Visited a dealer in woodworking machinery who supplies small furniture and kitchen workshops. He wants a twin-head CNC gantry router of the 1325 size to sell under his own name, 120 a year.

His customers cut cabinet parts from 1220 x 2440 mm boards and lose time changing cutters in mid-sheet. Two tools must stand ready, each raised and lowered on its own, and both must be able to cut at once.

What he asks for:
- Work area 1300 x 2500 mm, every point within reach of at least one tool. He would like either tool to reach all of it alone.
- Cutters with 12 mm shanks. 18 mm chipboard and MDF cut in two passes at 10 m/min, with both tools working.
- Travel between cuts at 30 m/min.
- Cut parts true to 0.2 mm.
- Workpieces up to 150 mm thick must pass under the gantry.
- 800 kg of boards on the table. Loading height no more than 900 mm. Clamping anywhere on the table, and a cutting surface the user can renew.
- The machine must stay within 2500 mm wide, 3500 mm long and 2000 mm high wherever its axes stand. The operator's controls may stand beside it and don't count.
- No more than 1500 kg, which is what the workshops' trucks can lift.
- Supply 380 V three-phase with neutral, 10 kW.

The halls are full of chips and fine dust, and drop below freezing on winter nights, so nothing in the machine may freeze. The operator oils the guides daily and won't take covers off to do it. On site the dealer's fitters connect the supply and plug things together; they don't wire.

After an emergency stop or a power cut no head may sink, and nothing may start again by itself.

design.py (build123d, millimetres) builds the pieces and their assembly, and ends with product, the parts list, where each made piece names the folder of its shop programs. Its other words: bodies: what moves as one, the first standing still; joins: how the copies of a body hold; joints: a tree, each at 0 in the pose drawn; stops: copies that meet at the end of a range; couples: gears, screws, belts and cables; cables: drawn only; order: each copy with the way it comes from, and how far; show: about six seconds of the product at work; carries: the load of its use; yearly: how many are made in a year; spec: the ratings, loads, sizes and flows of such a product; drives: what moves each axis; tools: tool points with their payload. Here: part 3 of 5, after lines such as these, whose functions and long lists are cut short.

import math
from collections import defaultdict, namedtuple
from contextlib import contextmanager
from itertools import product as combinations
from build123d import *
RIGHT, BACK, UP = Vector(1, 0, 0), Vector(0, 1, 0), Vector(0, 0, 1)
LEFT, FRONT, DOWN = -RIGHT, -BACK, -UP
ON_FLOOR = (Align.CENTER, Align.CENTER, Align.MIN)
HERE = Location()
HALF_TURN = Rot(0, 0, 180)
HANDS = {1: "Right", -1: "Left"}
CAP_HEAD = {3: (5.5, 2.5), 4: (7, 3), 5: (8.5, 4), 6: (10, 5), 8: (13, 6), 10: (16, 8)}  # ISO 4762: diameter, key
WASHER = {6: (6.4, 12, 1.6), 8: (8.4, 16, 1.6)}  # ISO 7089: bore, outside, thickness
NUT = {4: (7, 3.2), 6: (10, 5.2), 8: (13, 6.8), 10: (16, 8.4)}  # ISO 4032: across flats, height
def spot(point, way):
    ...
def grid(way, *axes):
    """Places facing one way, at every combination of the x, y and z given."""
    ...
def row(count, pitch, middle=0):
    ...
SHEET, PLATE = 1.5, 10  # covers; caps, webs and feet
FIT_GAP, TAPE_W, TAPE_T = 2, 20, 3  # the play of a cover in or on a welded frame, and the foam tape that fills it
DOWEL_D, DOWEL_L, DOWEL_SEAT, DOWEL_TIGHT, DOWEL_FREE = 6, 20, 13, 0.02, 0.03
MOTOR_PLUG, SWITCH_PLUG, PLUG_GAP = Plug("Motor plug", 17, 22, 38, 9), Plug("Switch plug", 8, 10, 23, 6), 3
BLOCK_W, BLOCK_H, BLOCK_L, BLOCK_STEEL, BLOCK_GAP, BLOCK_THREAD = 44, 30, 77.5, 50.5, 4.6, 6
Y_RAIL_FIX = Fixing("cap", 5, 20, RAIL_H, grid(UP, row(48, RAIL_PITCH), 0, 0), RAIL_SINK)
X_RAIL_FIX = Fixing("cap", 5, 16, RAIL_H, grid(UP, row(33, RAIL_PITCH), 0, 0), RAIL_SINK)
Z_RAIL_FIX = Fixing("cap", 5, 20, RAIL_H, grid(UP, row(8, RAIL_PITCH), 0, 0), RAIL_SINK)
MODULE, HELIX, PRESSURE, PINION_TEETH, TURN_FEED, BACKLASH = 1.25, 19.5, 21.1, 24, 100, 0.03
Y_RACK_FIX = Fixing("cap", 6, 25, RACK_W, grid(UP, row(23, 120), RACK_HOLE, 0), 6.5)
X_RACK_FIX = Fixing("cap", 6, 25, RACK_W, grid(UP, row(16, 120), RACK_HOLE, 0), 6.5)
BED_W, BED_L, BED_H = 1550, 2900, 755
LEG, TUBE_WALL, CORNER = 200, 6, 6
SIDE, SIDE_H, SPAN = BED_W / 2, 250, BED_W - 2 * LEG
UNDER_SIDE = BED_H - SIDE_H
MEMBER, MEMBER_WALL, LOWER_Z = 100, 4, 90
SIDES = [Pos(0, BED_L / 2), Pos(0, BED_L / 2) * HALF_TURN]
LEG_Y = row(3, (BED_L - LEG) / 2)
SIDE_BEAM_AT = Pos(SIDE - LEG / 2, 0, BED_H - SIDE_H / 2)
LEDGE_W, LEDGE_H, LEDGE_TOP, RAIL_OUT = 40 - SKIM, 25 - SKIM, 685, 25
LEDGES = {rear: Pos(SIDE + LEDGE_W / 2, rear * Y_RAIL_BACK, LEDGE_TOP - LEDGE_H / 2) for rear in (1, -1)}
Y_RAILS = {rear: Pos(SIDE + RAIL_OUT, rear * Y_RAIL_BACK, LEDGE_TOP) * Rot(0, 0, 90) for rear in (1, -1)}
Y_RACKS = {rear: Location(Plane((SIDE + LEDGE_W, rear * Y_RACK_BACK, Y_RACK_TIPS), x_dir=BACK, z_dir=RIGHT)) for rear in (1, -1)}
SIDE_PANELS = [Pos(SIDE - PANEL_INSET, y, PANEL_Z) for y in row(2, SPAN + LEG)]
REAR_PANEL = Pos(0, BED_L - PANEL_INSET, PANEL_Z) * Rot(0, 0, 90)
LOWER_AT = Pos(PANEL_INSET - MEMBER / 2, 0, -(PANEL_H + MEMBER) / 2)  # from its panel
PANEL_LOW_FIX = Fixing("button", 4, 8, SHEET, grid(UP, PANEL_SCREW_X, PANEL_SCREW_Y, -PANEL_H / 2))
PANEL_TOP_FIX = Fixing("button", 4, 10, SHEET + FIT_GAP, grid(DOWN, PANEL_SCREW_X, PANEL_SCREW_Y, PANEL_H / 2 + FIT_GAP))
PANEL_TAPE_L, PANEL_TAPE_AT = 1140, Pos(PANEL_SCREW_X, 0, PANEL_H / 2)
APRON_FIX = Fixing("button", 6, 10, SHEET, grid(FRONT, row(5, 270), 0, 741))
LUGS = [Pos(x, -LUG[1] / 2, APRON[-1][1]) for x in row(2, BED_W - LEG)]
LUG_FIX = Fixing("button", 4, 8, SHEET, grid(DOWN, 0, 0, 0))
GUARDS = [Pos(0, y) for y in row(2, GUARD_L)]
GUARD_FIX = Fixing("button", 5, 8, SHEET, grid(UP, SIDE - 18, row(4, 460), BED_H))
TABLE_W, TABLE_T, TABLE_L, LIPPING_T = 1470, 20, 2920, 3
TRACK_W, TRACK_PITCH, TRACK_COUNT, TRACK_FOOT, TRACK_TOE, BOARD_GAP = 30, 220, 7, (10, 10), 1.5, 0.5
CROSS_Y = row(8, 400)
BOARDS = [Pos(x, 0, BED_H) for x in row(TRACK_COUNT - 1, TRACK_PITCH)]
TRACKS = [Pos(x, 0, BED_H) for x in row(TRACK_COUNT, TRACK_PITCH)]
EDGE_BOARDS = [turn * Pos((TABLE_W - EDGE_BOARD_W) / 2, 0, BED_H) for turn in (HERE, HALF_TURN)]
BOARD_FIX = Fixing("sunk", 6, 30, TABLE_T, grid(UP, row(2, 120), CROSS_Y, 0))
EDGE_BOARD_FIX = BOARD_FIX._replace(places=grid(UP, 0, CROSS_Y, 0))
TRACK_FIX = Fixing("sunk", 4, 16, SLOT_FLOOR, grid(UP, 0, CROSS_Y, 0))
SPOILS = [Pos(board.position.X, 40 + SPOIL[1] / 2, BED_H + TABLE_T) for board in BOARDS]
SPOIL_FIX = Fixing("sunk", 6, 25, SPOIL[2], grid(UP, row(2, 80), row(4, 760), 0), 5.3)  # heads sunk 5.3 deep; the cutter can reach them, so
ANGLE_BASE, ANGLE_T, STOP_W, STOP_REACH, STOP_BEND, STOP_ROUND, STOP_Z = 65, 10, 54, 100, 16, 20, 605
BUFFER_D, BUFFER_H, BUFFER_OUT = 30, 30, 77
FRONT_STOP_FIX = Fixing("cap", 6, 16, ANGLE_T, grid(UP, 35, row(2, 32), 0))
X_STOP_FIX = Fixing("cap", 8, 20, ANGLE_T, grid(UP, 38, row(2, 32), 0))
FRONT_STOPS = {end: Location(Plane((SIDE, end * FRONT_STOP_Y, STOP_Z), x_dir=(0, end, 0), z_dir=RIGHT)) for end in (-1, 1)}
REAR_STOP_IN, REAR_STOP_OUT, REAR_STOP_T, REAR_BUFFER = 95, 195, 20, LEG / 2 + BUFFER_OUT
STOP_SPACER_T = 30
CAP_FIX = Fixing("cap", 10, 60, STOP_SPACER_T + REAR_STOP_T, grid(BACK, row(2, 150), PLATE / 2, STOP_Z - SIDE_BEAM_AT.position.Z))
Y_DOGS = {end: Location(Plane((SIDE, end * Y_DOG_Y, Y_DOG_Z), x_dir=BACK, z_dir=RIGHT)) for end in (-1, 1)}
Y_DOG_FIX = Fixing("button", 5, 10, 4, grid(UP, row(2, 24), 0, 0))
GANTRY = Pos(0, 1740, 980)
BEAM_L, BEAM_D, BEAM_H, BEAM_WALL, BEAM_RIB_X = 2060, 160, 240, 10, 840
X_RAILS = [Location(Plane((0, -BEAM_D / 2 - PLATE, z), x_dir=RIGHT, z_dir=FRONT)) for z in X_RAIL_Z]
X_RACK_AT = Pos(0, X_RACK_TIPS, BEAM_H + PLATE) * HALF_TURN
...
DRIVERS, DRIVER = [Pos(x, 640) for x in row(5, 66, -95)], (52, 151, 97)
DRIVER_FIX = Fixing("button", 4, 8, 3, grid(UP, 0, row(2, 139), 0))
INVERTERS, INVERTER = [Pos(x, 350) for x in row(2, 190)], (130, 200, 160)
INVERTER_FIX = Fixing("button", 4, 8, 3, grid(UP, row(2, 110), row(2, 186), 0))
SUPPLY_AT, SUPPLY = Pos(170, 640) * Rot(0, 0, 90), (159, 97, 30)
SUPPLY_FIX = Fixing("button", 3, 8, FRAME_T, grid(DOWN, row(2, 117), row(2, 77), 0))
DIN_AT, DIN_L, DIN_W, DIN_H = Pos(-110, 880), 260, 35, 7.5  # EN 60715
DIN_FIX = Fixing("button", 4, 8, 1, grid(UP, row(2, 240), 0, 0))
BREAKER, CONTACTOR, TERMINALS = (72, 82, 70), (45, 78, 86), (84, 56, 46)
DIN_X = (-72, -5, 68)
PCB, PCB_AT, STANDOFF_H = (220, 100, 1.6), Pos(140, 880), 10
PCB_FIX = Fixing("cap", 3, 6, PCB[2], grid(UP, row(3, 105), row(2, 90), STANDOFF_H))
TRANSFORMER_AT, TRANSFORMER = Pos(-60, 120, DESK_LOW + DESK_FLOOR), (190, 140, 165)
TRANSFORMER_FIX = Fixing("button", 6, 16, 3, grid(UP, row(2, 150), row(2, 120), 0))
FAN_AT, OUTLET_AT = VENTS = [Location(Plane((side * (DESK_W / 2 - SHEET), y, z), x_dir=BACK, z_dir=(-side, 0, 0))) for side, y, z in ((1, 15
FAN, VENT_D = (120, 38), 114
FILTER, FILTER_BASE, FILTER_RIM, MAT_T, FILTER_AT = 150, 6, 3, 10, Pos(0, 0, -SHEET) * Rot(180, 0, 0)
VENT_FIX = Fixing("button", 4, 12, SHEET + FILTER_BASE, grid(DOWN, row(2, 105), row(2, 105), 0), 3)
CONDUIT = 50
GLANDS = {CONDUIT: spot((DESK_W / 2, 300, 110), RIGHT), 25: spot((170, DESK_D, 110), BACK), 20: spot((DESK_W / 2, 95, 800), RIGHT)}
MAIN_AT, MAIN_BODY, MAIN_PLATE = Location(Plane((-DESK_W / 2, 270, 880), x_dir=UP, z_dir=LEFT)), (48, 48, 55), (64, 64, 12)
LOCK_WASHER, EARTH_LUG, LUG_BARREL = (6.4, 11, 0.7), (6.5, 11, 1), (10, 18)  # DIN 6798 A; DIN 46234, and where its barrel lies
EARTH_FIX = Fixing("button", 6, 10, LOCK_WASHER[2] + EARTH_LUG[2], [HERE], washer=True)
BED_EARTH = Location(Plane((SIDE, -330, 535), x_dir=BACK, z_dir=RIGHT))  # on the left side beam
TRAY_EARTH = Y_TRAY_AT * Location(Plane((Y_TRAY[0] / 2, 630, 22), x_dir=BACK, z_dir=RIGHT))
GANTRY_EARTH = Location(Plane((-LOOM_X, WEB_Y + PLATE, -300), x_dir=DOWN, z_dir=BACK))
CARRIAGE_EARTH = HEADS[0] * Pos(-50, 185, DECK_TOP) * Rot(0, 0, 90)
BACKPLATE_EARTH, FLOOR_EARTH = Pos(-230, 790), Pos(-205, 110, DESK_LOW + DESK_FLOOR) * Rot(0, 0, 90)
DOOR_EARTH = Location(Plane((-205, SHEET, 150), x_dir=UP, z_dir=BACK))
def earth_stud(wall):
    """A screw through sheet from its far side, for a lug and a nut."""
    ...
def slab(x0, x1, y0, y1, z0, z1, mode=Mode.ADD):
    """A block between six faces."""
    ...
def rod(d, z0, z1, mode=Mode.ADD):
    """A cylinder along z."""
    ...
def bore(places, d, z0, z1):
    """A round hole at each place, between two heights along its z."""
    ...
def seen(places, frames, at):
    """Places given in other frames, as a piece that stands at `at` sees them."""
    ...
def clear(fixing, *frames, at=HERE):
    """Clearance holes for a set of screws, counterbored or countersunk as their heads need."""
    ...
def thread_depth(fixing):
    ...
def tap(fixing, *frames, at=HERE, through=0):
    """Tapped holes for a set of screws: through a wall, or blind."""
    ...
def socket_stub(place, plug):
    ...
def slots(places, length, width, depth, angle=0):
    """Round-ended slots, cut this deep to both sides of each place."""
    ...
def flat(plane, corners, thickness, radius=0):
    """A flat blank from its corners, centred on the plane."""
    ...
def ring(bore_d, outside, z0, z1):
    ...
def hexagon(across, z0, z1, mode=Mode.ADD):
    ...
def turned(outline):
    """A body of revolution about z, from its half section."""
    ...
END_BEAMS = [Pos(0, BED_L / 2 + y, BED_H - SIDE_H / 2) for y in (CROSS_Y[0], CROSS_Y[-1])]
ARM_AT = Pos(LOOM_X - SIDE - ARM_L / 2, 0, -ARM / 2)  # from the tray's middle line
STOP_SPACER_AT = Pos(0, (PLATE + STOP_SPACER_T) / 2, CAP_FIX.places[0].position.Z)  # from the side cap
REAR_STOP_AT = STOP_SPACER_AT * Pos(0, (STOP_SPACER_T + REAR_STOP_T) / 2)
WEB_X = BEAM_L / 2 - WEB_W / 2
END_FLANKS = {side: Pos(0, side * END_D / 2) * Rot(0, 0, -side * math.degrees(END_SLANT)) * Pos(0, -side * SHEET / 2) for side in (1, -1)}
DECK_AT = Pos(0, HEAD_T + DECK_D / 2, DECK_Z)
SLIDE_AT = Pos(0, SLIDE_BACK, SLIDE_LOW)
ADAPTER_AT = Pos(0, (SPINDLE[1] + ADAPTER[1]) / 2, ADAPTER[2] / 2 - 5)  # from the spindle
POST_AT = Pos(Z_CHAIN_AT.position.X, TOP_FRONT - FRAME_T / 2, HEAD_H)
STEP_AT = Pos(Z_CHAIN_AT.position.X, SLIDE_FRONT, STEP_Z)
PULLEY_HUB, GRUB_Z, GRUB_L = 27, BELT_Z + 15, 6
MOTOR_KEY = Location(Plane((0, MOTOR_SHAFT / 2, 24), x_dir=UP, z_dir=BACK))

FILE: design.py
def make_cutter():
    r = CUTTER_D / 2
    with BuildPart() as cutter:
        rod(CUTTER_D, TIP_Z, TIP_Z + CUTTER_L + 8)
        with BuildSketch(Plane.XY.offset(TIP_Z)):
            for turn in (0, 180):  # two straight right-hand flutes, raked and relieved to an edge
                Polygon((1.5, 1.2), (1.5, -r - 1), (r + 1, -r - 1), (r + 1, 5), (r - 2.4, 5), (r - 0.05, 0), align=None, rotation=turn)
        extrude(amount=40, mode=Mode.SUBTRACT)
    return cutter.part


def make_home_switch():
    with BuildPart() as switch:
        Box(*SENSOR, align=ON_FLOOR)
        chamfer(switch.edges().filter_by(Axis.X), 1)
        clear(SENSOR_FIX)
        socket_stub(SENSOR_SOCKET, SWITCH_PLUG)
    return switch.part


def make_z_home_switch():
    with BuildPart() as switch:
        rod(BARREL_D, 0, BARREL_L)
        chamfer(switch.edges().filter_by(GeomType.CIRCLE), 0.5)
        socket_stub(BARREL_SOCKET, SWITCH_PLUG)
    return switch.part


def make_plug(plug):
    with BuildPart() as body:
        turned([(plug.thread / 2, 0), (plug.d / 2, 0), (plug.d / 2, 0.7 * plug.length), (0.3 * plug.d, plug.length), (0, plug.length), (0, plug.grip), (plug.thread / 2, plug.grip)])
    return body.part


def make_lead_box():
    with BuildPart() as box:
        flanged_box(LEAD_BOX, (64, LEAD_BOX[1]), LEAD_BOX_FIX)
        socket_stub(LEAD_BOX_SOCKET, MOTOR_PLUG)
    return box.part


def drag_chain(chain):
    r, h, w = chain.radius, chain.height, chain.width
    bend, bar = round(math.pi * r / chain.pitch), 0.3 * chain.pitch
    stations = lambda length: [length * k / round(length / chain.pitch) for k in range(round(length / chain.pitch) + 1)]
    joints = [*[Pos(x, -r) for x in stations(chain.lower)[:0:-1]], *[Rot(0, 0, -180 * k / bend) * Pos(0, -r) for k in range(bend)], *[Pos(x, r) * HALF_TURN for x in stations(chain.upper)]]
    with BuildPart() as links:
        with BuildSketch(Plane.XZ) as wall:
            Circle(r + h / 2)
            Circle(r - h / 2, mode=Mode.SUBTRACT)
            Rectangle(2 * r, 4 * r, align=(Align.MIN, Align.CENTER), mode=Mode.SUBTRACT)
            for length, y in ((chain.lower, -r), (chain.upper, r)):
                with Locations((length / 2, y)):
                    Rectangle(length, h)
            with Locations(*joints[1:-1]):
                Circle(h / 7, mode=Mode.SUBTRACT)  # link pins
                with Locations((0, h / 2), (0, -h / 2)):
                    Rectangle(h / 4, h / 4, rotation=45, mode=Mode.SUBTRACT)  # the gaps between links
        side = extrude(amount=chain.wall / 2, both=True, mode=Mode.PRIVATE)
        links.pending_faces.clear()
        with GridLocations(0, w - chain.wall, 1, 2):
            add(side)
        with BuildSketch(Plane.XZ) as bars:
            middles = [(a.position + b.position) / 2 for a, b in zip(joints, joints[1:])]
            turns = [math.degrees(math.atan2((b.position - a.position).Y, (b.position - a.position).X)) for a, b in zip(joints, joints[1:])]
            for middle, turn in zip(middles, turns):
                on_path = middle if middle.X >= 0 else middle.normalized() * r
                with Locations(Pos(on_path) * Rot(0, 0, turn)):
                    with GridLocations(0, h - TAB_T / 2 - 1, 1, 2):
                        Rectangle(bar, TAB_T / 2)
        extrude(bars.sketch, (w - chain.wall) / 2, both=True)
        low = h / 2 - r - TAB_T if chain.inward else -r - h / 2
        slab(chain.lower - 3, chain.lower + TAB_L, -w / 2, w / 2, low, low + TAB_T)
        if chain.inward:
            clear(chain_fixings(chain)[0])
        else:
            tap(chain_fixings(chain)[0], through=TAB_T)
    return links.part


def make_chain_end(chain):
    top, inner = chain.radius + chain.height / 2 + PIVOT_PLAY, chain.width / 2 + PIVOT_PLAY
    with BuildPart() as end:
        slab(chain.upper - TAB_L, chain.upper, -inner - 2, inner + 2, top - 0.7 * chain.height, top + TAB_T)
        slab(chain.upper - TAB_L, chain.upper, -inner, inner, 0, top, Mode.SUBTRACT)
        tap(chain_fixings(chain)[1], through=TAB_T)
    return end.part


def make_y_chain():
    return drag_chain(Y_CHAIN)


def make_x_chain():
    return drag_chain(X_CHAIN)


def make_z_chain():
    return drag_chain(Z_CHAIN)


# ---------------------------------------------------------------- bought: fittings and electrics
def flanged_box(size, flange, fixing):
    """A case on a thin mounting flange."""
    Box(*flange, fixing.grip, align=ON_FLOOR)
    Box(*size, align=ON_FLOOR)
    clear(fixing)


def edge_trim(size, t):
    """A clip-on profile round an opening in sheet of thickness t."""
    w, h, r = size
    with BuildPart() as trim:
        for outer, inner, thick, mode in ((TRIM_LIP, -TRIM_WALL, t + 2 * TRIM_WALL, Mode.ADD), (TRIM_LIP + 1, 0, t, Mode.SUBTRACT)):
            with BuildSketch():
                RectangleRounded(w + 2 * outer, h + 2 * outer, r + outer)
                RectangleRounded(w + 2 * inner, h + 2 * inner, r + inner, mode=Mode.SUBTRACT)
            extrude(amount=thick / 2, both=True, mode=mode)
    return trim.part


def make_window_trim():
    return edge_trim(LOOM_WINDOW, WEB_T)


def make_post_trim():
    return edge_trim(FEED_SLOT, FRAME_T)


def make_housing_trim():
    with BuildPart() as trim:
        add(edge_trim(CROSSING, SHEET))
        split(bisect_by=Plane.XZ.offset(-1), keep=Keep.BOTTOM)
    return trim.part


def make_deck_grommet():
    bore_d, flange, h = GROMMET
    with BuildPart() as grommet:
        rod(LOOM_HOLE + 0.4, -HEAD_T, 0)
        rod(flange, 0, h)
        rod(bore_d, -HEAD_T, h, Mode.SUBTRACT)
    return grommet.part


def cable_clamp(w, h, wall):
    """A strap on a base with a threaded insert; the cables run along x."""
    with BuildPart() as clamp:
        Box(CLAMP_L, w + 2 * wall, CLAMP_BASE + h + wall, align=ON_FLOOR)
        fillet(clamp.edges().filter_by(Axis.X).group_by(Axis.Z)[-1], 2 * wall)
        slab(-CLAMP_L, CLAMP_L, -w / 2, w / 2, CLAMP_BASE, CLAMP_BASE + h, Mode.SUBTRACT)
        rod(5, 0, CLAMP_BASE, Mode.SUBTRACT)
    return clamp.part


def make_loom_clamp():
    return cable_clamp(*LOOM_CLAMP)


def make_tray_clamp():
    return cable_clamp(*TRAY_CLAMP)


def make_oil_pump():
    with BuildPart() as pump:
        flanged_box((84, 60, 90), (124, 60), PUMP_FIX)
        with Locations((-18, 0)):
            rod(24, 90, 125)
            slab(-6, 85, -7, 7, 125, 130)  # hand lever
        with Locations((22, 14)):
            rod(26, 90, 100)  # filler cap
    return pump.part


def nipples(*places):
    with Locations(*places):
        rod(NIPPLE_D, 0, NIPPLE_L)


def make_oil_manifold():
    with BuildPart() as manifold:
        Box(132, OIL_BAR, OIL_BAR, align=ON_FLOOR)
        nipples(*grid(FRONT, OIL_PORTS, -OIL_BAR / 2, OIL_BAR / 2), *grid(BACK, OIL_REAR_PORTS, OIL_BAR / 2, OIL_BAR / 2))
        clear(MANIFOLD_FIX)
    return manifold.part


def make_oil_branch():
    with BuildPart() as block:
        Box(92, OIL_BAR, OIL_BAR, align=ON_FLOOR)
        nipples(*grid(FRONT, BRANCH_PORTS, -OIL_BAR / 2, OIL_BAR / 2), Pos(0, 0, OIL_BAR))
        clear(BRANCH_FIX)
    return block.part


def make_oil_tee():
    with BuildPart() as tee:
        flanged_box(TEE, (TEE[0], 40), TEE_FIX)
        nipples(*[spot((s * TEE[0] / 2, 0, TEE[2] / 2), (s, 0, 0)) for s in (1, -1)], spot((0, 0, 0), DOWN))
    return tee.part


def make_junction_box():
    with BuildPart() as box:
        flanged_box((84, 50, 34), (114, 30), JUNCTION_FIX)
        with Locations(*grid(UP, row(4, 20), 0, 34)):
            rod(12, 0, 10)
    return box.part


def make_harness_socket():
    with BuildPart() as socket:
        Box(*SOCKET_FOOT, align=ON_FLOOR)
        Box(*SOCKET, align=ON_FLOOR)
        tap(SOCKET_FIX, through=SOCKET_FOOT[2])
        slab(-28, 28, SOCKET[1] / 2 - 30, SOCKET[1] / 2, 6, SOCKET[2] - 6, Mode.SUBTRACT)
        slab(-3, 3, SOCKET[1] / 2 - 30, SOCKET[1] / 2, 6, 9)  # key
    return socket.part


PLUG_L = 75


def make_harness_plug():
    with BuildPart() as plug:
        slab(-28, 28, SOCKET[1] / 2 - 30, SOCKET[1] / 2, 6, SOCKET[2] - 6)
        slab(-SOCKET[0] / 2, SOCKET[0] / 2, SOCKET[1] / 2, SOCKET[1] / 2 + PLUG_L, 3, SOCKET[2])
        slab(-3.2, 3.2, SOCKET[1] / 2 - 30, SOCKET[1] / 2, 6, 9.2, Mode.SUBTRACT)
    return plug.part


FOOT_STUD = 16


def make_console_foot():
    with BuildPart() as foot:
        turned([(0, -DESK_LOW), (20, -DESK_LOW), (20, 4 - DESK_LOW), (9, -9), (6, -6), (0, -6)])
        hexagon(13, -6, 0)
        rod(10, 0, FOOT_STUD)
    return foot.part


def make_stepper_driver():
    w, h, d = DRIVER
    with BuildPart() as driver:
        flanged_box((w, h - 28, d), (w, h), DRIVER_FIX)
        with Locations(*[(x, 0, d / 2 + 6) for x in row(3, 6, 8 - w / 2)]):
            Box(3, h, d, mode=Mode.SUBTRACT)  # cooling fins
        slab(8, 20, 5, 55, d, d + 12)  # signal plug
        slab(8, 20, -55, -5, d, d + 12)  # power plug
    return driver.part


def make_inverter():
    w, h, d = INVERTER
    with BuildPart() as inverter:
        flanged_box((w, h - 30, d), (w, h), INVERTER_FIX)
        slab(-35, 35, 5, 70, d, d + 5)  # keypad
        slab(-50, 50, -h / 2, 35 - h / 2, d - 50, d, Mode.SUBTRACT)  # terminals
    return inverter.part


def make_power_supply():
    length, w, h = SUPPLY
    with BuildPart() as supply:
        Box(*SUPPLY, align=ON_FLOOR)
        slab(length / 2 - 17, length / 2, 4 - w / 2, w / 2 - 4, h / 2, h, Mode.SUBTRACT)  # terminals
        bore(SUPPLY_FIX.places, SUPPLY_FIX.d, 0, -thread_depth(SUPPLY_FIX))
    return supply.part


def make_earth_lug():
    bore_d, outside, t = EARTH_LUG
    with BuildPart() as lug:
        rod(outside, 0, t)
        slab(0, LUG_BARREL[1], -3, 3, 0, t)
        with BuildSketch(Plane.YZ.offset(LUG_BARREL[0])):
            with Locations((0, 3.2)):
                Circle(3)
        extrude(amount=LUG_BARREL[1] - LUG_BARREL[0])
        rod(bore_d, 0, t, Mode.SUBTRACT)
    return lug.part


def make_transformer():
    length, w, h = TRANSFORMER
    with BuildPart() as transformer:
        flanged_box((length, 70, h), (length, w), TRANSFORMER_FIX)
        slab(-55, 55, -w / 2, w / 2, 30, h - 30)  # windings
    return transformer.part


def make_mounting_rail():
    with BuildPart() as din:
        flat(Plane.YZ, [(s * y, z) for s in (1, -1) for y, z in [(13.5, 0), (13.5, DIN_H - 1), (DIN_W / 2, DIN_H - 1), (DIN_W / 2, DIN_H), (12.5, DIN_H), (12.5, 1)][::s]], DIN_L)
        clear(DIN_FIX)
    return din.part


TERMINAL_DEEP = 5


def rail_device(size, nose):
    """A case that clips round the lips of the mounting rail."""
    w, h, d = size
    with BuildPart() as device:
        slab(-w / 2, w / 2, -h / 2, h / 2, 3, 0.7 * d)
        slab(-w / 2, w / 2, -nose / 2, nose / 2, 0.7 * d, d)
        slab(-w, w, -15, 15, 0, DIN_H, Mode.SUBTRACT)
        slab(-w, w, -DIN_W / 2, DIN_W / 2, DIN_H - 1, DIN_H, Mode.SUBTRACT)
        bore(grid(UP, row(int(w // 14), 14), row(2, (h + nose) / 2), 0.7 * d), 6, 0, -TERMINAL_DEEP)  # terminal screws
    return device.part


def make_breaker():
    return rail_device(BREAKER, 45)


def make_contactor():
    return rail_device(CONTACTOR, 40)


def make_terminals():
    return rail_device(TERMINALS, 20)


def make_fan():
    size, depth = FAN
    with BuildPart() as fan:
        with BuildSketch():
            RectangleRounded(size, size, 7)
            Circle(size / 2 - 3, mode=Mode.SUBTRACT)
        extrude(amount=depth)
        rod(52, 3, depth)
        with Locations(*[Rot(0, 0, 72 * k) * Pos(40, 0, depth / 2) * Rot(40, 0, 0) for k in range(5)]):
            Box(34, 30, 1.5)
        slab(2 - size / 2, size / 2 - 2, -3, 3, depth - 3, depth)
        bore(VENT_FIX.places, VENT_FIX.d, 0, -10)
    return fan.part


MAT_W, FILTER_H = FILTER - 2 * FILTER_RIM, FILTER_BASE + MAT_T


def make_filter_frame():
    with BuildPart() as frame:
        Box(FILTER, FILTER, FILTER_H, align=ON_FLOOR)
        slab(-MAT_W / 2, MAT_W / 2, -MAT_W / 2, MAT_W / 2, FILTER_BASE, FILTER_H, Mode.SUBTRACT)
        slots([Pos(0, y) for y in row(7, 15)], VENT_D - 20, 12, FILTER_BASE)
        clear(VENT_FIX, at=FILTER_AT)
    return frame.part


def make_filter_mat():
    with BuildPart() as mat:
        slab(-MAT_W / 2, MAT_W / 2, -MAT_W / 2, MAT_W / 2, FILTER_BASE, FILTER_H)
    return mat.part


def make_filter_louvre():  # it clips off to change the mat
    with BuildPart() as louvre:
        slab(-FILTER / 2, FILTER / 2, -FILTER / 2, FILTER / 2, FILTER_H, FILTER_H + FILTER_RIM)
        slots([Pos(0, y, FILTER_H) for y in row(11, 12)], MAT_W - 10, 7, FILTER_RIM)
    return louvre.part


def hinge_barrel(way):
    """Half of a weld-on hinge's barrel, above or below its ring."""
    rod(HINGE_D, way * HINGE_RING / 2, way * HINGE_L / 2)
    fillet(edges().filter_by(GeomType.CIRCLE).sort_by(Axis.Z)[-(way > 0)], 4)


def make_door_hinge_pin():
    with BuildPart() as half:
        hinge_barrel(-1)
        slab(0, HINGE_OUT, -HINGE_FOOT[0] / 2, HINGE_FOOT[0] / 2, -HINGE_RING, -HINGE_RING - HINGE_FOOT[1])
        rod(HINGE_PIN, -HINGE_RING / 2, HINGE_LIFT)
        chamfer(half.edges().group_by(Axis.Z)[-1], 1)
    return half.part


def make_door_hinge_socket():
    with BuildPart() as half:
        hinge_barrel(1)
        slab(0, HINGE_OUT - DOOR_PLAY - SHEET, 0, -HINGE_BEHIND - HINGE_FOOT[0], HINGE_RING, HINGE_RING + HINGE_FOOT[1])
        rod(HINGE_PIN + 0.2, 0, HINGE_LIFT + 1, Mode.SUBTRACT)
    return half.part


def make_door_hinge_ring():
    return ring(HINGE_PIN + 0.2, HINGE_D, -HINGE_RING / 2, HINGE_RING / 2 - 0.04)


def make_door_gasket():
    w, h = DESK_W, DESK[0][1] - 5 - DESK_LOW
    with BuildPart() as gasket:
        with BuildSketch(Plane.XZ.offset(-SHEET)):
            with Locations((0, DESK_LOW + h / 2)):
                Rectangle(w, h)
                Rectangle(w - 2 * GASKET_W, h - 2 * GASKET_W, mode=Mode.SUBTRACT)
        extrude(amount=-TAPE_T)
    return gasket.part


def make_latch_body():
    with BuildPart() as body:
        rod(28, 0, 4)
        chamfer(body.edges().group_by(Axis.Z)[-1], 1)
        rod(CONTROL_D, -LATCH_L, 0)
        rod(LATCH_SPINDLE + 0.1, -LATCH_L, 4, Mode.SUBTRACT)
        rod(LATCH_SPINDLE + 5, -6, 4, Mode.SUBTRACT)
    return body.part


def make_latch_spindle():
    with BuildPart() as spindle:
        rod(LATCH_SPINDLE, -LATCH_L - 0.1, -4)
        rod(LATCH_SPINDLE + 4.8, -5.9, -4)
        slab(-4, 4, -4, 4, -4, 3)  # for the cabinet key
    return spindle.part


def make_latch_cam():
    reach, w, t = LATCH_CAM
    with BuildPart() as cam:
        with BuildSketch(Plane.XY.offset(-LATCH_L - 0.1)):
            with Locations(((reach - w / 2) / 2, 0)):
                SlotOverall(reach + w / 2, w)
        extrude(amount=-t)
        hexagon(10, -LATCH_L - t - 4, -LATCH_L - t)  # its screw
    return cam.part


GLAND_THREAD, GLAND_NUT = 10, 5
GLAND_CABLE = {CONDUIT: 38, 25: 17, 20: 12}


def make_gland(d):
    with BuildPart() as gland:
        rod(d, -GLAND_THREAD, 0)
        hexagon(d + 5, 0, 5)
        rod(d + 2, 5, d * 0.7 + 10)
        fillet(gland.edges().group_by(Axis.Z)[-1], d / 8)
        Hole(GLAND_CABLE[d] / 2)
    return gland.part


def make_panel_nut(d):
    with BuildPart() as nut:
        hexagon(d + 6, 0, GLAND_NUT)
        Hole(d / 2)
    return nut.part


CONTROL_L, BEZEL_D, BEZEL_H = 48, 30, 8


def make_control_body():
    with BuildPart() as body:
        rod(BEZEL_D, 0, BEZEL_H)
        chamfer(body.edges().group_by(Axis.Z)[-1], 1)
        rod(CONTROL_D, -18, 0)
        slab(-8, 8, -6, 6, -CONTROL_L, -18)  # contacts and terminals
    return body.part


def make_lens():
    with BuildPart() as lens:
        rod(BEZEL_D - 4, BEZEL_H, BEZEL_H + 7)
        fillet(lens.edges().group_by(Axis.Z)[-1], 4)
    return lens.part


def make_stop_head():
    with BuildPart() as head:
        rod(CONTROL_D, BEZEL_H, 20)
        rod(40, 20, 39)
        fillet(head.edges().group_by(Axis.Z)[-1], 7)
    return head.part


def make_switch_grip():
    with BuildPart() as grip:
        rod(BEZEL_D - 6, BEZEL_H, BEZEL_H + 4)
        with BuildSketch(Plane.XY.offset(BEZEL_H + 4)):
            with Locations((-4, -3)):
                SlotOverall(42, 10, rotation=35)
        extrude(amount=13)
    return grip.part


def make_main_switch():
    with BuildPart() as switch:
        with Locations((0, 0, -SHEET)):
            Box(*MAIN_BODY, align=(Align.CENTER, Align.CENTER, Align.MAX))
        rod(CONTROL_D, -SHEET, MAIN_PLATE[2])
    return switch.part


def make_main_switch_handle():
    with BuildPart() as handle:
        Box(*MAIN_PLATE, align=ON_FLOOR)
        fillet(handle.edges().filter_by(Axis.Z), 5)
        rod(44, MAIN_PLATE[2], MAIN_PLATE[2] + 6)
        slab(-22, 22, -5, 5, MAIN_PLATE[2], MAIN_PLATE[2] + 22)  # grip
        rod(34, 0, GLAND_NUT + 1, Mode.SUBTRACT)  # room for the nut
        rod(CONTROL_D, 0, MAIN_PLATE[2], Mode.SUBTRACT)
    return handle.part


def make_usb_socket():
    with BuildPart() as socket:
        slab(-34, 34, -7, 7, -8, 0)
        with BuildSketch():
            SlotOverall(*USB_NOSE)
        extrude(amount=SHEET + 0.5)
        Box(12.5, 5, 10, mode=Mode.SUBTRACT)
        bore(USB_FIX.places, USB_FIX.d, 0, -7)
    return socket.part


def make_pendant():
    w, h, d = PENDANT
    with BuildPart() as pendant:
        with BuildSketch() as outline:
            Polygon((-PENDANT_GRIP / 2, -h / 2), (PENDANT_GRIP / 2, -h / 2), (w / 2, -20), (w / 2, h / 2), (-w / 2, h / 2), (-w / 2, -20), align=None)
            fillet(outline.vertices(), 14)
        extrude(amount=d)
        fillet(pendant.faces().sort_by(Axis.Z)[-1].edges(), 5)
        slab(-36, 36, 42, 78, d - 1, d, Mode.SUBTRACT)  # display
        with Locations(spot((0, -h / 2, d / 2), FRONT)):
            Cone(PENDANT_BOOT[0] / 2, PENDANT_BOOT[1] / 2, PENDANT_BOOT[2], align=ON_FLOOR)  # the cable's boot
        bore(MAGNETS, MAGNET[0] + 0.1, 0, MAGNET[1])
        bore([Pos(0, PEG_FIX.places[0].position.Y - (PEG_RECESS[0] - CAP_HEAD[PEG_FIX.d][0]) / 2)], PEG_RECESS[0], 0, PEG_RECESS[1])
    return pendant.part


def make_magnet():
    with BuildPart() as magnet:
        rod(MAGNET[0], 0, MAGNET[1])
    return magnet.part


def make_pendant_keys():
    with BuildPart() as keys:
        with BuildSketch(Plane.XY.offset(PENDANT[2])):
            with Locations((0, -8)):
                with GridLocations(18, 21, 4, 4):
                    RectangleRounded(14, 12, 2)
        extrude(amount=1.5)
    return keys.part


# ---------------------------------------------------------------- assembly
PLACES, BODIES, JOINS, ORDER, SCREWS = defaultdict(list), defaultdict(list), [], [], {}
Bench = namedtuple("Bench", "steps body frame")
BENCH = [Bench(ORDER, "bed", HERE)]
LIFT = UP * 60
STANDARDS = {"cap": ("Cap screw M", "ISO4762 M"), "button": ("Button screw M", "ISO7380 M"), "sunk": ("Countersunk screw M", "ISO10642 M")}


def numbers(vector):
    return [round(v, 4) + 0.0 for v in vector]


def heading(frame, way):
    return (frame * Pos(way)).position - frame.position


@contextmanager
def on(body=None, frame=HERE):
    """What goes in meanwhile belongs to this body, and is placed in this frame."""
    BENCH.append(Bench(BENCH[-1].steps, body or BENCH[-1].body, BENCH[-1].frame * frame))
    yield
    BENCH.pop()


@contextmanager
def group(name, *moves):
    """What goes in meanwhile is built on the bench, and then brought in as one."""
    BENCH.append(BENCH[-1]._replace(steps=[]))
    yield
    steps = BENCH.pop().steps
    BENCH[-1].steps.append({"group": name, "steps": steps})
    step(["@" + name], *moves)


def copy(piece, *places, body=None):
    """The names of new copies of a piece, one at each place."""
    first = len(PLACES[piece])
    PLACES[piece] += [BENCH[-1].frame * place for place in places or [HERE]]
    names = [f"{piece}-{k + 1}" for k in range(first, len(PLACES[piece]))]
    BODIES[body or BENCH[-1].body] += names
    return names


def step(names, *moves, **words):
    """One step of the order; the moves lead from the place outward."""
    path = [heading(BENCH[-1].frame, move) for move in moves or [LIFT]]
    way = words or ({"path": [numbers(move) for move in path]} if len(path) > 1 else {"from": numbers(path[0].normalized()), "travel": round(path[0].length, 1)})
    BENCH[-1].steps.append({"put": names, **way})
    return names


def put(piece, places=HERE, *moves, body=None):
    return step(copy(piece, *(places if isinstance(places, list) else [places]), body=body), *moves)


def join(how, these, *others):
    JOINS.extend([a, b, how] for those in others for a, b in combinations(these, those))


def fasten(fixing, *frames, via=()):
    """Drives a set of screws, side by side where they come from the same way; via: how they get out of a closed room."""
    name, standard = [f"{word}{fixing.d}x{fixing.length}" for word in STANDARDS[fixing.head]]
    SCREWS[name] = {"bought": standard}
    sets = defaultdict(list)
    for seat in seen([place * Pos(0, 0, fixing.grip - fixing.sink) for place in fixing.places], frames or [HERE], HERE):
        sets[tuple(numbers(heading(seat, UP)))].append(seat)
    for way, seats in sets.items():
        if fixing.washer:
            put(f"Washer M{fixing.d}", seats, Vector(way) * 10)
            seats = [seat * Pos(0, 0, WASHER[fixing.d][2]) for seat in seats]
        put(name, seats, Vector(way) * (fixing.length + fixing.sink + 2), *via)


def fit(piece, place, fixing, move=LIFT):
    """Sets a piece in its place and screws it on."""
    with on(frame=place):
        names = put(piece, HERE, move)
        fasten(fixing)
    return names


def fit_dowels(piece, places, frame=HERE, out=DOWEL_L / 2):
    """Presses dowels into a piece until they stand this far out."""
    with on(frame=frame):
        join("press", piece, put("Dowel", [place * Pos(0, 0, out - DOWEL_L) for place in places], heading(places[0], UP * (DOWEL_L + 10))))


def fit_plug(plug, socket):
    put(plug.name, socket * Pos(0, 0, PLUG_GAP), heading(socket, UP * (plug.grip + 2)))


def fit_switch(place):
    with on(frame=place):
        with group(f"home switch {len(PLACES['Home switch']) + 1}"):
            put("Home switch")
            fit_plug(SWITCH_PLUG, SENSOR_SOCKET)
        fasten(SENSOR_FIX)


def fit_buffer(place, wall=0):
    """A buffer goes into a tapped hole, or through a wall into a nut."""
    with on(frame=place):
        step(copy("Buffer stud") + copy("Buffer"), UP * 30)
        if wall:
            put("Nut M8", Pos(0, 0, -wall - NUT[8][1]), DOWN * 20)


def fit_earth(place, wall=0):
    """A lug on a lock washer: under a screw in thick metal, under a nut on a stud through sheet."""
    with on(frame=place):
        if wall:
            fasten(earth_stud(wall))
        put("Lock washer", HERE, UP * 20)
        put("Earth lug", Pos(0, 0, LOCK_WASHER[2]), UP * 20)
        if wall:
            put("Washer M6", Pos(0, 0, EARTH_FIX.grip), UP * 20)
            put("Nut M6", Pos(0, 0, EARTH_FIX.grip + WASHER[6][2]), UP * 20)
        else:
            fasten(EARTH_FIX)


def fit_trim(piece, place, sheet):
    join("clamp", sheet, step(copy(piece, place), in_place="wound"))  # a strip is pushed on round the edge and grips it with its lips


def fit_y_stops(frame, side):
    with on(frame=frame * FRONT_STOPS[-side]):
        with group(f"{HANDS[side]} front stop"):
            join("weld", put("Front stop"), put("Stop rib", Pos(ANGLE_T, 0, ANGLE_T)))
            fit_buffer(spot((0, 0, BUFFER_OUT), LEFT), ANGLE_T)
        fasten(FRONT_STOP_FIX)
    with on(frame=Pos(side * (SIDE - LEG / 2), BED_L + STOP_SPACER_T + REAR_STOP_T / 2, STOP_Z) * Rot(0, 90 - 90 * side, 0)):
        put("Stop spacer", REAR_STOP_AT.inverse() * STOP_SPACER_AT, BACK * 20)
        put("Rear stop", HERE, BACK * 20)
        fasten(CAP_FIX, REAR_STOP_AT.inverse())
        fit_buffer(spot((REAR_BUFFER, -REAR_STOP_T / 2, 0), FRONT))
    fit("Y dog", frame * Y_DOGS[side], Y_DOG_FIX, UP * 20)


def weld_bed():
    beams, legs = [], []
    for side, (rear, hand) in zip(SIDES, HANDS.items()):
        with on(frame=side):
            for y in LEG_Y:
                foot, leg = put("Foot plate", Pos(SIDE - LEG / 2, y, PLATE / 2)), put("Leg", Pos(SIDE - LEG / 2, y, (UNDER_SIDE + PLATE) / 2))
                join("weld", put("Gusset", [Pos(SIDE, across, PLATE) for across in row(2, LEG - PLATE, y)]), foot, leg)
                join("weld", foot, leg)
                legs += leg
            for k, panel in enumerate(SIDE_PANELS):
                join("weld", put("Lower member", panel * LOWER_AT, RIGHT * 120), legs[-3:][k:k + 2])
            beams += put(f"{hand} side beam", SIDE_BEAM_AT)
            join("weld", beams[-1:], legs[-3:])
            for end, turn in ((BACK, HERE), (FRONT, HALF_TURN)):
                join("weld", beams[-1:], put("Side cap", SIDE_BEAM_AT * Pos(end * (BED_L - PLATE) / 2) * turn, end * 20))
            join("weld", beams[-1:], put(f"{hand} ledge", LEDGES[rear], RIGHT * 20))
    right, left = legs[:3], legs[:2:-1]
    for k, y in enumerate(row(3, (BED_L - MEMBER) / 2, BED_L / 2)):
        join("weld", put("Lower member", Pos(0, y, LOWER_Z + MEMBER / 2) * Rot(0, 0, 90), UP * 700), [right[k], left[k]])
    join("weld", put("Cross member", [Pos(0, BED_L / 2 + y, BED_H - MEMBER / 2) for y in CROSS_Y[1:-1]], UP * 120), beams)
    for name, place in zip(("Front beam", "Rear beam"), END_BEAMS):
        join("weld", put(name, place, UP * 270), beams)
    for place, leg in zip(LUGS, (left[0], right[0])):
        join("weld", put("Cover lug", place, FRONT * 20), [leg])
    for place, leg in zip(ARMS, left):
        join("weld", put("Tray arm", place * ARM_AT, LEFT * 20), [leg])

def dress_bed():
    for k, place in enumerate([*seen(SIDE_PANELS, SIDES, HERE), REAR_PANEL], 1):
        with on(frame=place):
            with group(f"panel {k}", RIGHT * 60):
                join("glue", put("Panel"), put("Panel tape", PANEL_TAPE_AT))
            for fixing, drop in ((PANEL_LOW_FIX, 160), (PANEL_TOP_FIX, 450)):
                fasten(fixing, via=(LEFT * 150, DOWN * drop, RIGHT * 300))
    with group("front cover", FRONT * 60):
        cover = put("Front cover")
        for way in (RIGHT, LEFT):
            join("weld", cover, put("Front cheek", Pos(way * (BED_W - SHEET) / 2), way * 20))
    fasten(APRON_FIX)
    fasten(LUG_FIX, *LUGS)
    for side, rear in zip(SIDES, HANDS):
        fit("Y rail", side * Y_RAILS[rear], Y_RAIL_FIX)
        fit("Y rack", side * Y_RACKS[rear], Y_RACK_FIX)
    fit_earth(SIDES[1] * BED_EARTH)
    table = []
    with on(frame=SIDES[0]):
        for name, places, fixing in (("T-track", TRACKS, TRACK_FIX), ("Table board", BOARDS, BOARD_FIX), ("Edge board", EDGE_BOARDS, EDGE_BOARD_FIX)):
            table += put(name, places)
            fasten(fixing, *places)
    join("glue", put("Table lipping", Pos(0, (BED_L - TABLE_L - LIPPING_T) / 2, BED_H)), table[TRACK_COUNT:])
    put("Spoilboard", SPOILS)
    fasten(SPOIL_FIX, *SPOILS)


def fit_motor(kind, rotor):
    """A stepper, with its shaft on a body of its own."""
    brake = copy("Z motor brake") if kind == "Z" else []
    caps, stator, shaft = copy(f"{kind} motor caps"), copy(f"{kind} motor stator"), copy(f"{kind} motor shaft", body=rotor)
    step(caps + stator + shaft + brake, DOWN * 60)
    fit_plug(MOTOR_PLUG, MOTOR_SOCKETS[kind])
    return stator + shaft


def fit_bearing(seat, height, turning, move):
    outer, inner = copy("Bearing outer ring", Pos(0, 0, height)), copy("Bearing inner ring", Pos(0, 0, height), body=turning)
    step(outer + inner, move)
    join("press", seat, outer)
    return inner


def fit_hub(piece, place, shaft, move):
    with on(frame=place):
        join("clamp", shaft, put(piece, HERE, move))
        fasten(HUB_FIX)


def key_at(d, z):
    return Location(Plane((d / 2 - KEY_DEEP, 0, z), x_dir=UP, z_dir=RIGHT))


MOTORS, JOINTS, COUPLES = {}, [], []


def hinge(name, carrier, place, **words):
    frame = BENCH[-1].frame * place
    JOINTS.append({"name": name, "type": "hinge", "on": carrier, "moves": name, "at": numbers(frame.position), "axis": numbers(heading(frame, UP)), **words})


def fit_rack_drive(name, place, axis, rack, hand, away, pull):
    """A belt reducer with its motor and pinion; wide holes let the pull screws draw it into mesh, and a nut locks each in the case."""
    output, rotor = f"{name} pinion", f"{name} rotor"
    with on(frame=place):
        with group(f"{name} drive", away * 2.8, UP * 260):
            case = put("Reducer case")
            fit_dowels(case, LID_DOWELS)
            rings = fit_bearing(case, LIP_T - BOSS_H, output, LIFT)
            with group(f"{name} output shaft", UP * 100), on(output):
                shaft = put("Output shaft")
                put("Key", key_at(*SHAFT_KEYS[1]), RIGHT * 10)
                large = put("Large pulley")
                join("press", shaft, large)
                put("Shim", Pos(0, 0, CASE_H - SHIM[2]))
            with group(f"{name} motor"):
                put("Motor plate")
                with on(frame=MOTOR_AT):
                    MOTORS[name] = fit_motor("Axis", rotor)
                    fasten(MOTOR_FIX)
                    put("Key", MOTOR_KEY * Pos(0, 0, -KEY_DEEP), BACK * 10, body=rotor)
                with on(rotor, Pos(CENTRES, 0)):
                    small = put("Small pulley", HERE, DOWN * 40)
                    put("Set screw M5x6", spot((0, MOTOR_SHAFT / 2 + GRUB_L, GRUB_Z), BACK), BACK * 12)
            belt = step(copy("Belt"), in_place="wound")  # endless: it is looped over both pulleys while the motor plate is loose
            fasten(MOUNT_FIX)
            with group(f"{name} lid", UP * 30):
                join("press", shaft, rings, fit_bearing(put("Reducer lid"), CASE_H, output, DOWN * 30))
            fasten(LID_FIX)
            with on(output):
                put("Key", key_at(*SHAFT_KEYS[0]), RIGHT * 10)
                pinion = put("Pinion", Pos(0, 0, PINION_END), DOWN * 40)
                put("Pinion washer", Pos(0, 0, PINION_END - END_WASHER[2]), DOWN * 10)
                fasten(PINION_FIX)
        put("Nut M8", pull.places, UP * 60)
        fasten(pull)
        fasten(CASE_FIX)
        hinge(output, BENCH[-1].body, HERE)
        hinge(rotor, BENCH[-1].body, Pos(CENTRES, 0))
    COUPLES.append({"follows": output, "drive": axis, "ratio": hand * 360 / TURN_FEED, "between": [*pinion, rack], "unit": True})
    COUPLES.append({"follows": rotor, "drive": output, "between": small + large, "belt": belt[0]})


def column_at(side):
    return Pos(side * (COLUMN_X + COLUMN_T / 2), 0)


def fit_column(side):
    hand, out = HANDS[side], RIGHT * side
    shoe_at = Pos(side * (SIDE + RAIL_OUT), SHOE_Y, LEDGE_TOP + BLOCK_H - GANTRY.position.Z) * Rot(0, 0, 90 - 90 * side)
    put("Guide block", [shoe_at * Pos(0, y, -BLOCK_H) * Rot(0, 0, 90) for y in Y_BLOCK_Y], BACK * BED_L / 2)
    with group(f"{hand} column", out * 100):
        plate = put(f"{hand} column plate", column_at(side))
        saddle = put("Column saddle", SADDLES[side])
        join("weld", plate, saddle, put("Column shoe", shoe_at, -out * 20))
        join("weld", put(f"{hand} front web", Pos(side * WEB_X, WEB_Y + PLATE / 2), out * 20), plate, saddle)
        web = put("Rear web", Pos(side * WEB_X, 0), BACK * 20)
        join("weld", web, plate)
        join("weld", put("Mesh lug", column_at(side) * Y_DRIVES[side] * MESH_LUG_AT, out * 200), plate)
        fit_trim("Window trim", Pos(side * WEB_X, 0) * LOOM_WINDOW_AT, web)
        fit_switch(column_at(side) * Y_SENSORS[side])
        fit("Oil tee", column_at(side) * TEES[side], TEE_FIX)
    fasten(SHOE_FIX, shoe_at)


def fit_beam():
    with group("beam"):
        beam = put("Beam")
        for side in HANDS:
            join("weld", beam, put("Beam rib", Pos(side * BEAM_RIB_X, 0, BEAM_H / 2), RIGHT * side * 220))
            join("weld", beam, put("Beam cap", beam_end(side), RIGHT * side * 20))
        join("weld", beam, put("Rail pad", X_RAILS, FRONT * 20), put("Rack pad", X_RACK_AT * RACK_PAD_AT))
        for place in X_RAILS:
            fit("X rail", place, X_RAIL_FIX)
        fit("X rack", X_RACK_AT, X_RACK_FIX)
        fit("X dog", X_DOG_AT, X_DOG_FIX)
        fit_dowels(beam, seen(SADDLE_DOWELS, SADDLES.values(), HERE))
    for side, saddle in SADDLES.items():
        fasten(SADDLE_FIX, saddle, via=[RIGHT * side * COLUMN_W])


def beam_end(side):
    return Pos(side * BEAM_L / 2, 0) * Rot(0, 0, 90 - 90 * side)


def fit_carriage():
    with group("carriage", RIGHT * (BEAM_L + DECK_W) / 2):
        deck = put("Deck", DECK_AT)
        join("press", deck, put("Deck grommet", HEADS[0] * Pos(0, BEAM_Y + LOOM_Y, DECK_TOP)))
        fit_switch(X_SENSOR)
        for place in STRIKERS:
            fit("Striker", place, STRIKER_FIX)
        for head in HEADS:
            fit_dowels(deck, DECK_DOWELS, head)
            plate = fit("Back plate", head, DECK_FIX, FRONT * 30)
            fit_dowels(plate, RAIL_PINS, head, RAIL_PIN_OUT)
            fit_dowels(plate, TOP_DOWELS, head)
            put("Guide block", [head * block for block in X_BLOCKS], BACK * 30)
            fasten(X_BLOCK_FIX, head)
    fit("Oil pump", PUMP_AT, PUMP_FIX)
    fit("Oil manifold", MANIFOLD_AT, MANIFOLD_FIX)
    fit("Junction box", JUNCTION_AT, JUNCTION_FIX)
    fit_earth(CARRIAGE_EARTH)


def fit_head(n):
    slide, screw, spindle = f"slide {n}", f"screw {n}", f"spindle {n}"
    for place in Z_RAILS:
        fit("Z rail", place, Z_RAIL_FIX)
    with on(frame=Z_SENSOR):
        put("Z home switch", HERE, UP * 30)
        put("Switch nut", Pos(0, 0, HEAD_T - Z_SENSOR.position.Y), UP * 30)
        fit_plug(SWITCH_PLUG, BARREL_SOCKET)
    fit("Spindle lead box", LEAD_BOX_AT, LEAD_BOX_FIX, UP * 20)
    fit_plug(MOTOR_PLUG, LEAD_BOX_AT * LEAD_BOX_SOCKET)
    with on(frame=Z_STOP_AT):
        with group(f"Z stop {n}", FRONT * 30):
            stop = put("Z stop")
            fit_dowels(stop, Z_STOP_DOWELS)
            join("glue", stop, put("Z buffer"))
        fasten(Z_STOP_FIX)
    with group(f"ball screw {n}", UP * Z_BUFFER[2], FRONT * 80):
        bar, nut = copy("Ball screw", SCREW_AT, body=screw), copy("Ball nut", NUT_AT, body=slide)
        step(bar + nut)
        with on(slide):
            fit("Nut seat", NUT_AT, NUT_FIX, DOWN * SCREW_L)
        with on(screw, SCREW_AT):
            with group(f"screw support {n}", UP * 100):
                support = step(copy("Screw support", body="carriage") + copy("Support outer rings", body="carriage") + copy("Support inner rings"))[:1]
                join("glue", support, put("Z buffer", Pos(0, 0, SUPPORT_LOW - Z_BUFFER[2]), DOWN * 20, body="carriage"))
            put("Support sleeve", Pos(0, 0, THRUST_W))
            put("Lock nut", Pos(0, 0, THRUST_W + SLEEVE_L))
            fit_hub("Coupling screw hub", Pos(0, 0, COUPLING_Z), bar, LIFT)
            put("Coupling spider", Pos(0, 0, COUPLING_Z + COUPLING_HUB))
    fasten(SUPPORT_FIX, SCREW_AT)
    with on(slide):
        put("Guide block", Z_BLOCKS, UP * 320)
        put("Riser", RISERS, FRONT * 30)
        plate = put("Slide plate", SLIDE_AT, FRONT * 30)
        fasten(Z_BLOCK_FIX)
        fasten(SEAT_FIX, NUT_AT)
        fit_dowels(plate, ADAPTER_DOWELS, SPINDLE_AT)
        fit("Oil branch", BRANCH_AT, BRANCH_FIX)
    put("Top plate", Pos(0, 0, HEAD_H))
    fasten(TOP_FIX)
    with group(f"Z motor {n}"):
        with on(frame=Z_MOTOR_AT):
            MOTORS[f"Z{n}"] = fit_motor("Z", screw)
        with on(screw, SCREW_AT):
            fit_hub("Coupling motor hub", Pos(0, 0, COUPLING_Z + 2 * COUPLING_HUB + COUPLING_JAW) * Rot(180, 0, 60), MOTORS[f"Z{n}"][1:], LIFT)
    fasten(MOTOR_FIX, Z_MOTOR_AT)
    with on(slide, SPINDLE_AT):
        with group(spindle, FRONT * 30):
            MOTORS[spindle] = copy("Spindle body") + copy("Spindle shaft", body=spindle)
            step(MOTORS[spindle] + copy("Spindle cowl", Pos(0, 0, SPINDLE[2])))
            put("Spindle plate", ADAPTER_AT, BACK * 30)
            fasten(SPINDLE_FIX)
            with on(spindle):
                collet = put("Collet", HERE, DOWN * 50)
                put("Collet nut", HERE, DOWN * 30)
                join("clamp", collet, put("Cutter", HERE, DOWN * 50))  # the nut closes the collet by drawing it into the taper
        fasten(ADAPTER_FIX)
        hinge(spindle, slide, HERE)
    tab, bracket = chain_fixings(Z_CHAIN)
    with on(slide):
        put("Chain step", STEP_AT, FRONT * 10, UP * 10, FRONT * 30, UP * 100)
        fasten(STEP_FIX)
    with group(f"Z chain {n}", FRONT * 60):
        step(copy("Z chain", Z_CHAIN_AT, body=slide) + copy("Z chain end", Z_CHAIN_AT))  # its links roll between slide and carriage
        fit_trim("Post trim", FEED_AT, put("Chain post", POST_AT, BACK * 20))
        fasten(bracket, Z_CHAIN_AT)
    fasten(POST_FIX)
    with on(slide):
        fasten(tab, Z_CHAIN_AT)
    hinge(screw, "carriage", SCREW_AT)
    COUPLES.append({"follows": screw, "drive": f"Z{n}", "ratio": -360 / SCREW_LEAD, "between": bar + nut, "unit": True})


def cover_head(n, inward):
    with on(f"slide {n}"):
        fit("Head cover", HERE, HOOD_FIX, FRONT * 200)
    with group(f"housing {n}", UP * 400):
        wrap = put("Housing wrap")
        inner, outer = [put(name, Pos(way * (HEAD_W + SHEET) / 2), way * 20) for name, way in (("Housing inner side", inward), ("Housing side", -inward))]
        join("weld", wrap, inner, outer)
        fit_trim("Housing trim", Pos(inward * (HEAD_W + SHEET) / 2) * CROSSING_AT, inner)
    fasten(HOUSING_FIX)
    fasten(HOUSING_REAR_FIX)


def cover_column(side):
    if side < 0:
        fit_earth(GANTRY_EARTH)
    fit("Loom clamp", LOOM_CLAMPS[side], LOOM_CLAMP_FIX, UP * 20)
    with group(f"{HANDS[side]} nose cover", FRONT * 160):
        join("weld", put(f"{HANDS[side]} nose cover", Pos(side * (COLUMN_X + COLUMN_W / 2), 0)), put("Nose cheek", Pos(side * (BEAM_L - SHEET) / 2, 0), RIGHT * side * 20))
    fasten(NOSE_FIX, column_at(side))
    with group(f"{HANDS[side]} cover frame", RIGHT * side * 30):
        join("glue", put(f"{HANDS[side]} cover frame", END_COVERS[side]), put("Cover tape", END_COVERS[side] * END_TAPE_AT, DOWN * 20))
    fasten(FRAME_FIX, beam_end(side))
    fasten(WEB_FIX, beam_end(side) * Pos(0, side * (WEB_Y + PLATE / 2)))
    with on(frame=END_COVERS[side]):
        with group(f"{HANDS[side]} end cover", RIGHT * 60):
            join("weld", put("End cover"), *[put("End cover flank", place, BACK * way * 20) for way, place in END_FLANKS.items()])
        fasten(END_TOP_FIX)
        fasten(END_LOW_FIX)


def lay_chains():
    tab, bracket = chain_fixings(Y_CHAIN)
    with group("Y chain", LEFT * 200):
        put("Y tray", Y_TRAY_AT)
        fit_earth(TRAY_EARTH, TRAY_T)
        fit("Harness socket", SOCKET_AT, SOCKET_FIX)
        step(copy("Y chain", Y_CHAIN_AT) + copy("Y chain end", Y_CHAIN_AT, body="gantry"))  # its links roll between bed and gantry
        fasten(tab, Y_CHAIN_AT)
    fasten(ARM_FIX, *ARMS)
    with on("gantry"):
        fit("Y chain bracket", GANTRY * Y_BRACKET_AT, Y_BRACKET_FIX, LEFT * 120)
        fasten(bracket, Y_CHAIN_AT)
        tab, bracket = chain_fixings(X_CHAIN)
        with group("X chain", BACK * 160):
            put("X tray", GANTRY * X_TRAY_AT)
            for place in TRAY_CLAMPS:
                fit("Tray clamp", GANTRY * X_TRAY_AT * place, TRAY_CLAMP_FIX)
            step(copy("X chain", X_CHAIN_AT) + copy("X chain end", X_CHAIN_AT, body="carriage"))  # its links roll between gantry and carriage
            fasten(tab, X_CHAIN_AT)
        fasten(X_TRAY_FIX, GANTRY * X_TRAY_AT)
    with on("carriage"):
        fasten(bracket, X_CHAIN_AT)


def fit_in_panel(place, pieces, nut, *via):
    """A control or gland goes through its hole from outside, and takes its nut inside."""
    step([name for piece in pieces for name in copy(piece, place)], heading(place, LIFT))
    put(nut, place * Pos(0, 0, -SHEET - GLAND_NUT), heading(place, DOWN * (CONTROL_L + 5)), *via)


def hang_door():
    """It lifts off its pins, and is drawn shut with the cam turned open."""
    with group("door", UP * (HINGE_LIFT + 3), FRONT * 60), on("door"):
        door = put("Console door")
        join("weld", door, put("Door hinge socket", HINGES, LEFT * 20))
        join("glue", door, put("Door gasket", HERE, BACK * 40))
        fit_earth(DOOR_EARTH, SHEET)
        with on(frame=LATCH_AT):
            step(copy("Latch body") + copy("Latch spindle", body="latch"))
            put("Panel nut M22", Pos(0, 0, -SHEET - GLAND_NUT), DOWN * 40)
            put("Latch cam", HERE, DOWN * 20, body="latch")
    hinge("door", "bed", HINGES[0] * Rot(180, 0, 0), range=[0, DOOR_SWING], holds_by="hand", lifts_off=True)
    hinge("latch", "door", LATCH_AT, range=[-90, 0], holds_by="hand")


def build_console():
    floor, shell = put("Console floor", Pos(0, 0, DESK_LOW + DESK_FLOOR / 2)), put("Console shell", HERE, BACK * DESK_D)
    join("weld", shell, floor, put("Console top"), put("Door hinge pin", HINGES, LEFT * 20), put("Latch keeper", KEEPER_AT, FRONT * 40))
    put("Door hinge ring", HINGES, UP * 30)
    put("Console foot", FEET, DOWN * 50)
    for foot in FEET:
        put("Nut M10", foot * Pos(0, 0, DESK_FLOOR), UP * 40, FRONT * math.copysign(DESK_D, DESK_D - foot.position.Y))
    fasten(PEG_FIX, PENDANT_AT)
    put("Nut M6", PENDANT_AT * PEG_FIX.places[0] * Pos(0, 0, -NUT[6][1]), LEFT * 30, DOWN * 250, FRONT * DESK_D)
    fit_earth(FLOOR_EARTH, DESK_FLOOR)
    with group("backplate", DOWN * 135, FRONT * (DESK_D + 50)), on(frame=BACKPLATE):
        put("Console backplate")
        for name, places, fixing in (("Stepper driver", DRIVERS, DRIVER_FIX), ("Inverter", INVERTERS, INVERTER_FIX)):
            put(name, places)
            fasten(fixing, *places)
        put("Power supply", SUPPLY_AT)
        fasten(SUPPLY_FIX, SUPPLY_AT)
        with group("rail devices"):
            din = put("Mounting rail", DIN_AT)
            for name, x in zip(("Terminals", "Contactor", "Breaker"), DIN_X[::-1]):
                join("clamp", din, put(name, DIN_AT * Pos(x, 0), LEFT * DIN_L))  # each slides on from the left end and holds by its sprung clip
        fasten(DIN_FIX, DIN_AT)
        fit_earth(BACKPLATE_EARTH, FRAME_T)
        put("Standoff", [PCB_AT * place * Pos(0, 0, -STANDOFF_H) for place in PCB_FIX.places])
        put("Interface board", PCB_AT * Pos(0, 0, STANDOFF_H))
        fasten(PCB_FIX, PCB_AT)
        put("Backplate spacer", BACKPLATE_FIX.places, DOWN * 20)
        fasten(BACKPLATE_FIX)
    fasten(SPACER_FIX, BACKPLATE)
    put("Transformer", TRANSFORMER_AT, UP * 30, FRONT * DESK_D)
    fasten(TRANSFORMER_FIX, TRANSFORMER_AT, via=(UP * TRANSFORMER[2], FRONT * DESK_D))
    put("Nut M6", [TRANSFORMER_AT * place * Pos(0, 0, -DESK_FLOOR - NUT[6][1]) for place in TRANSFORMER_FIX.places], DOWN * 12)
    put("Main switch", MAIN_AT, RIGHT * 20, DOWN * 100, FRONT * DESK_D)
    put("Panel nut M22", MAIN_AT, LEFT * 20)
    put("Main switch handle", MAIN_AT, LEFT * 20)
    from_the_door = (DOWN * 140, FRONT * DESK_D)
    put("USB socket", USB_AT, heading(SLOPE, DOWN * 30), *from_the_door)
    fasten(USB_FIX, USB_AT)
    for k, place in enumerate(LAMPS):
        fit_in_panel(place, ["Red lamp", "Red lens"] if k < 2 else ["Green lamp", "Green lens"], "Panel nut M22", *from_the_door)
    for k, place in enumerate(SWITCHES):
        fit_in_panel(place, [["Stop button", "Stop head"], ["Start switch", "Start grip"], ["Selector switch", "Selector grip"]][min(k, 2)], "Panel nut M22", *from_the_door)
    put("Fan", FAN_AT, LEFT * 30, FRONT * DESK_D)
    for vent in VENTS:
        with on(frame=vent):
            put("Filter frame", FILTER_AT, DOWN * 20)
            fasten(VENT_FIX)
            put("Filter mat", FILTER_AT, DOWN * 20)
            put("Filter louvre", FILTER_AT, DOWN * 20)
    for place in VENT_FIX.places:
        put("Nut M4", OUTLET_AT * place * Pos(0, 0, -NUT[4][1]), RIGHT * 30, FRONT * DESK_D)
    for d, place in GLANDS.items():
        fit_in_panel(place, [f"Gland M{d}"], f"Panel nut M{d}")
    hang_door()
    with on(frame=PENDANT_AT), group("pendant"):
        pendant = step(copy("Pendant") + copy("Pendant keys"))[:1]
        magnets = put("Magnet", MAGNETS, DOWN * 10)
    join("glue", pendant, magnets)
    join("magnet", shell, magnets)


weld_bed()
dress_bed()
with on("gantry", GANTRY):
    for side in HANDS:
        fit_column(side)
for side, guard in combinations(SIDES, GUARDS):
    put("Rail guard", side * guard * Pos(SIDE, 0, BED_H), UP * 300)
    fasten(GUARD_FIX, side * guard)
with on("gantry", GANTRY):
    fit_beam()
    for number, side in enumerate(HANDS, 1):
        fit_rack_drive(f"Y{number}", column_at(side) * Y_DRIVES[side], "Y", f"Y rack-{number}", side, LEFT, Y_PULL_FIX)
with on("carriage", CARRIAGE):
    fit_carriage()
    fit_rack_drive("X", X_DRIVE, "X", "X rack-1", -1, RIGHT, X_PULL_FIX)
    for number, head in enumerate(HEADS, 1):
        with on(frame=head):
            fit_head(number)
for frame, side in zip(SIDES, HANDS):
    fit_y_stops(frame, side)

with on("gantry", GANTRY):
    for place in X_STOPS:
        fit("X stop", place, X_STOP_FIX)
        fit_buffer(place * spot((ANGLE_T, 0, X_BUFFER_Z), RIGHT), ANGLE_T)
lay_chains()
with on("carriage", CARRIAGE):
    for number, (head, inward) in enumerate(zip(HEADS, (RIGHT, LEFT)), 1):
        with on(frame=head):
            cover_head(number, inward)
with on("gantry", GANTRY):
    for side in HANDS:
        cover_column(side)
put("Harness plug", SOCKET_AT, BACK * 60)
with on(frame=CONSOLE):
    build_console()


# ---------------------------------------------------------------- cables
CABLES = []
MAINS, POWER, MOTOR, SIGNAL, LEAD, CORE, OIL, CORE_PITCH, LOOM_BEND = 10, 9, 8, 7, 4, 3.5, 4, 11, 45  # diameters; spacing and bend radius in the loom
EARTH_WIRE, OIL_TUBE = "green and yellow plastic", "white plastic"
Corner = namedtuple("Corner", "body point radius")


def way(body, frame, *points, radius=None):
    """Corners of a cable's way on one body."""
    return [Corner(body, (frame * Pos(point)).position, radius) for point in points]


def abreast(corners, offset):
    """The same way, run at an offset from it."""
    runs = [(b.point - a.point).normalized() for a, b in zip(corners, corners[1:])]
    point, moved = corners[0].point + Vector(offset), []
    for corner, before, after in zip(corners, runs[:1] + runs, runs + runs[-1:]):
        point += before * ((corner.point - point).dot(before + after) / before.dot(before + after))
        inward = (point - corner.point).dot(after - before) / (after - before).length if (after - before).length > 1e-6 else 0
        moved.append(corner._replace(point=point, radius=corner.radius and corner.radius - inward * (before + after).length / 2))
    return moved


def cable(d, corners, finish="black rubber"):
    """A cable along straight runs, bent at each corner."""
    runs = [b.point - a.point for a, b in zip(corners, corners[1:])]
    through = [(corners[0].body, corners[0].point, runs[0])]
    rooms = [run.length - 1 if k in (0, len(runs) - 1) else run.length / 2 for k, run in enumerate(runs)]
    for k, (corner, before, after) in enumerate(zip(corners[1:], runs, runs[1:])):
        cut = min((corner.radius or 3.5 * d) * math.tan(math.radians(before.get_angle(after)) / 2), *rooms[k:k + 2])
        through += [(corner.body, corner.point + run.normalized() * reach, run) for run, reach in ((before, -cut), (after, cut))]
    through.append((corners[-1].body, corners[-1].point, runs[-1]))
    apart = [b for a, b in zip([None] + through, through) if a is None or (b[1] - a[1]).length > 0.5]
    CABLES.append({"d": d, "finish": finish, "through": [[body, numbers(point), numbers(run.normalized())] for body, point, run in apart]})


def round_chain(body, chain, frame):
    return way(body, frame, (-chain.radius, 0, -chain.radius), (-chain.radius, 0, chain.radius), radius=chain.radius)


RISER_Y, WINDOW_LOW, WINDOW_HIGH, UNDER_MOTOR = 88, -125, -83, -360
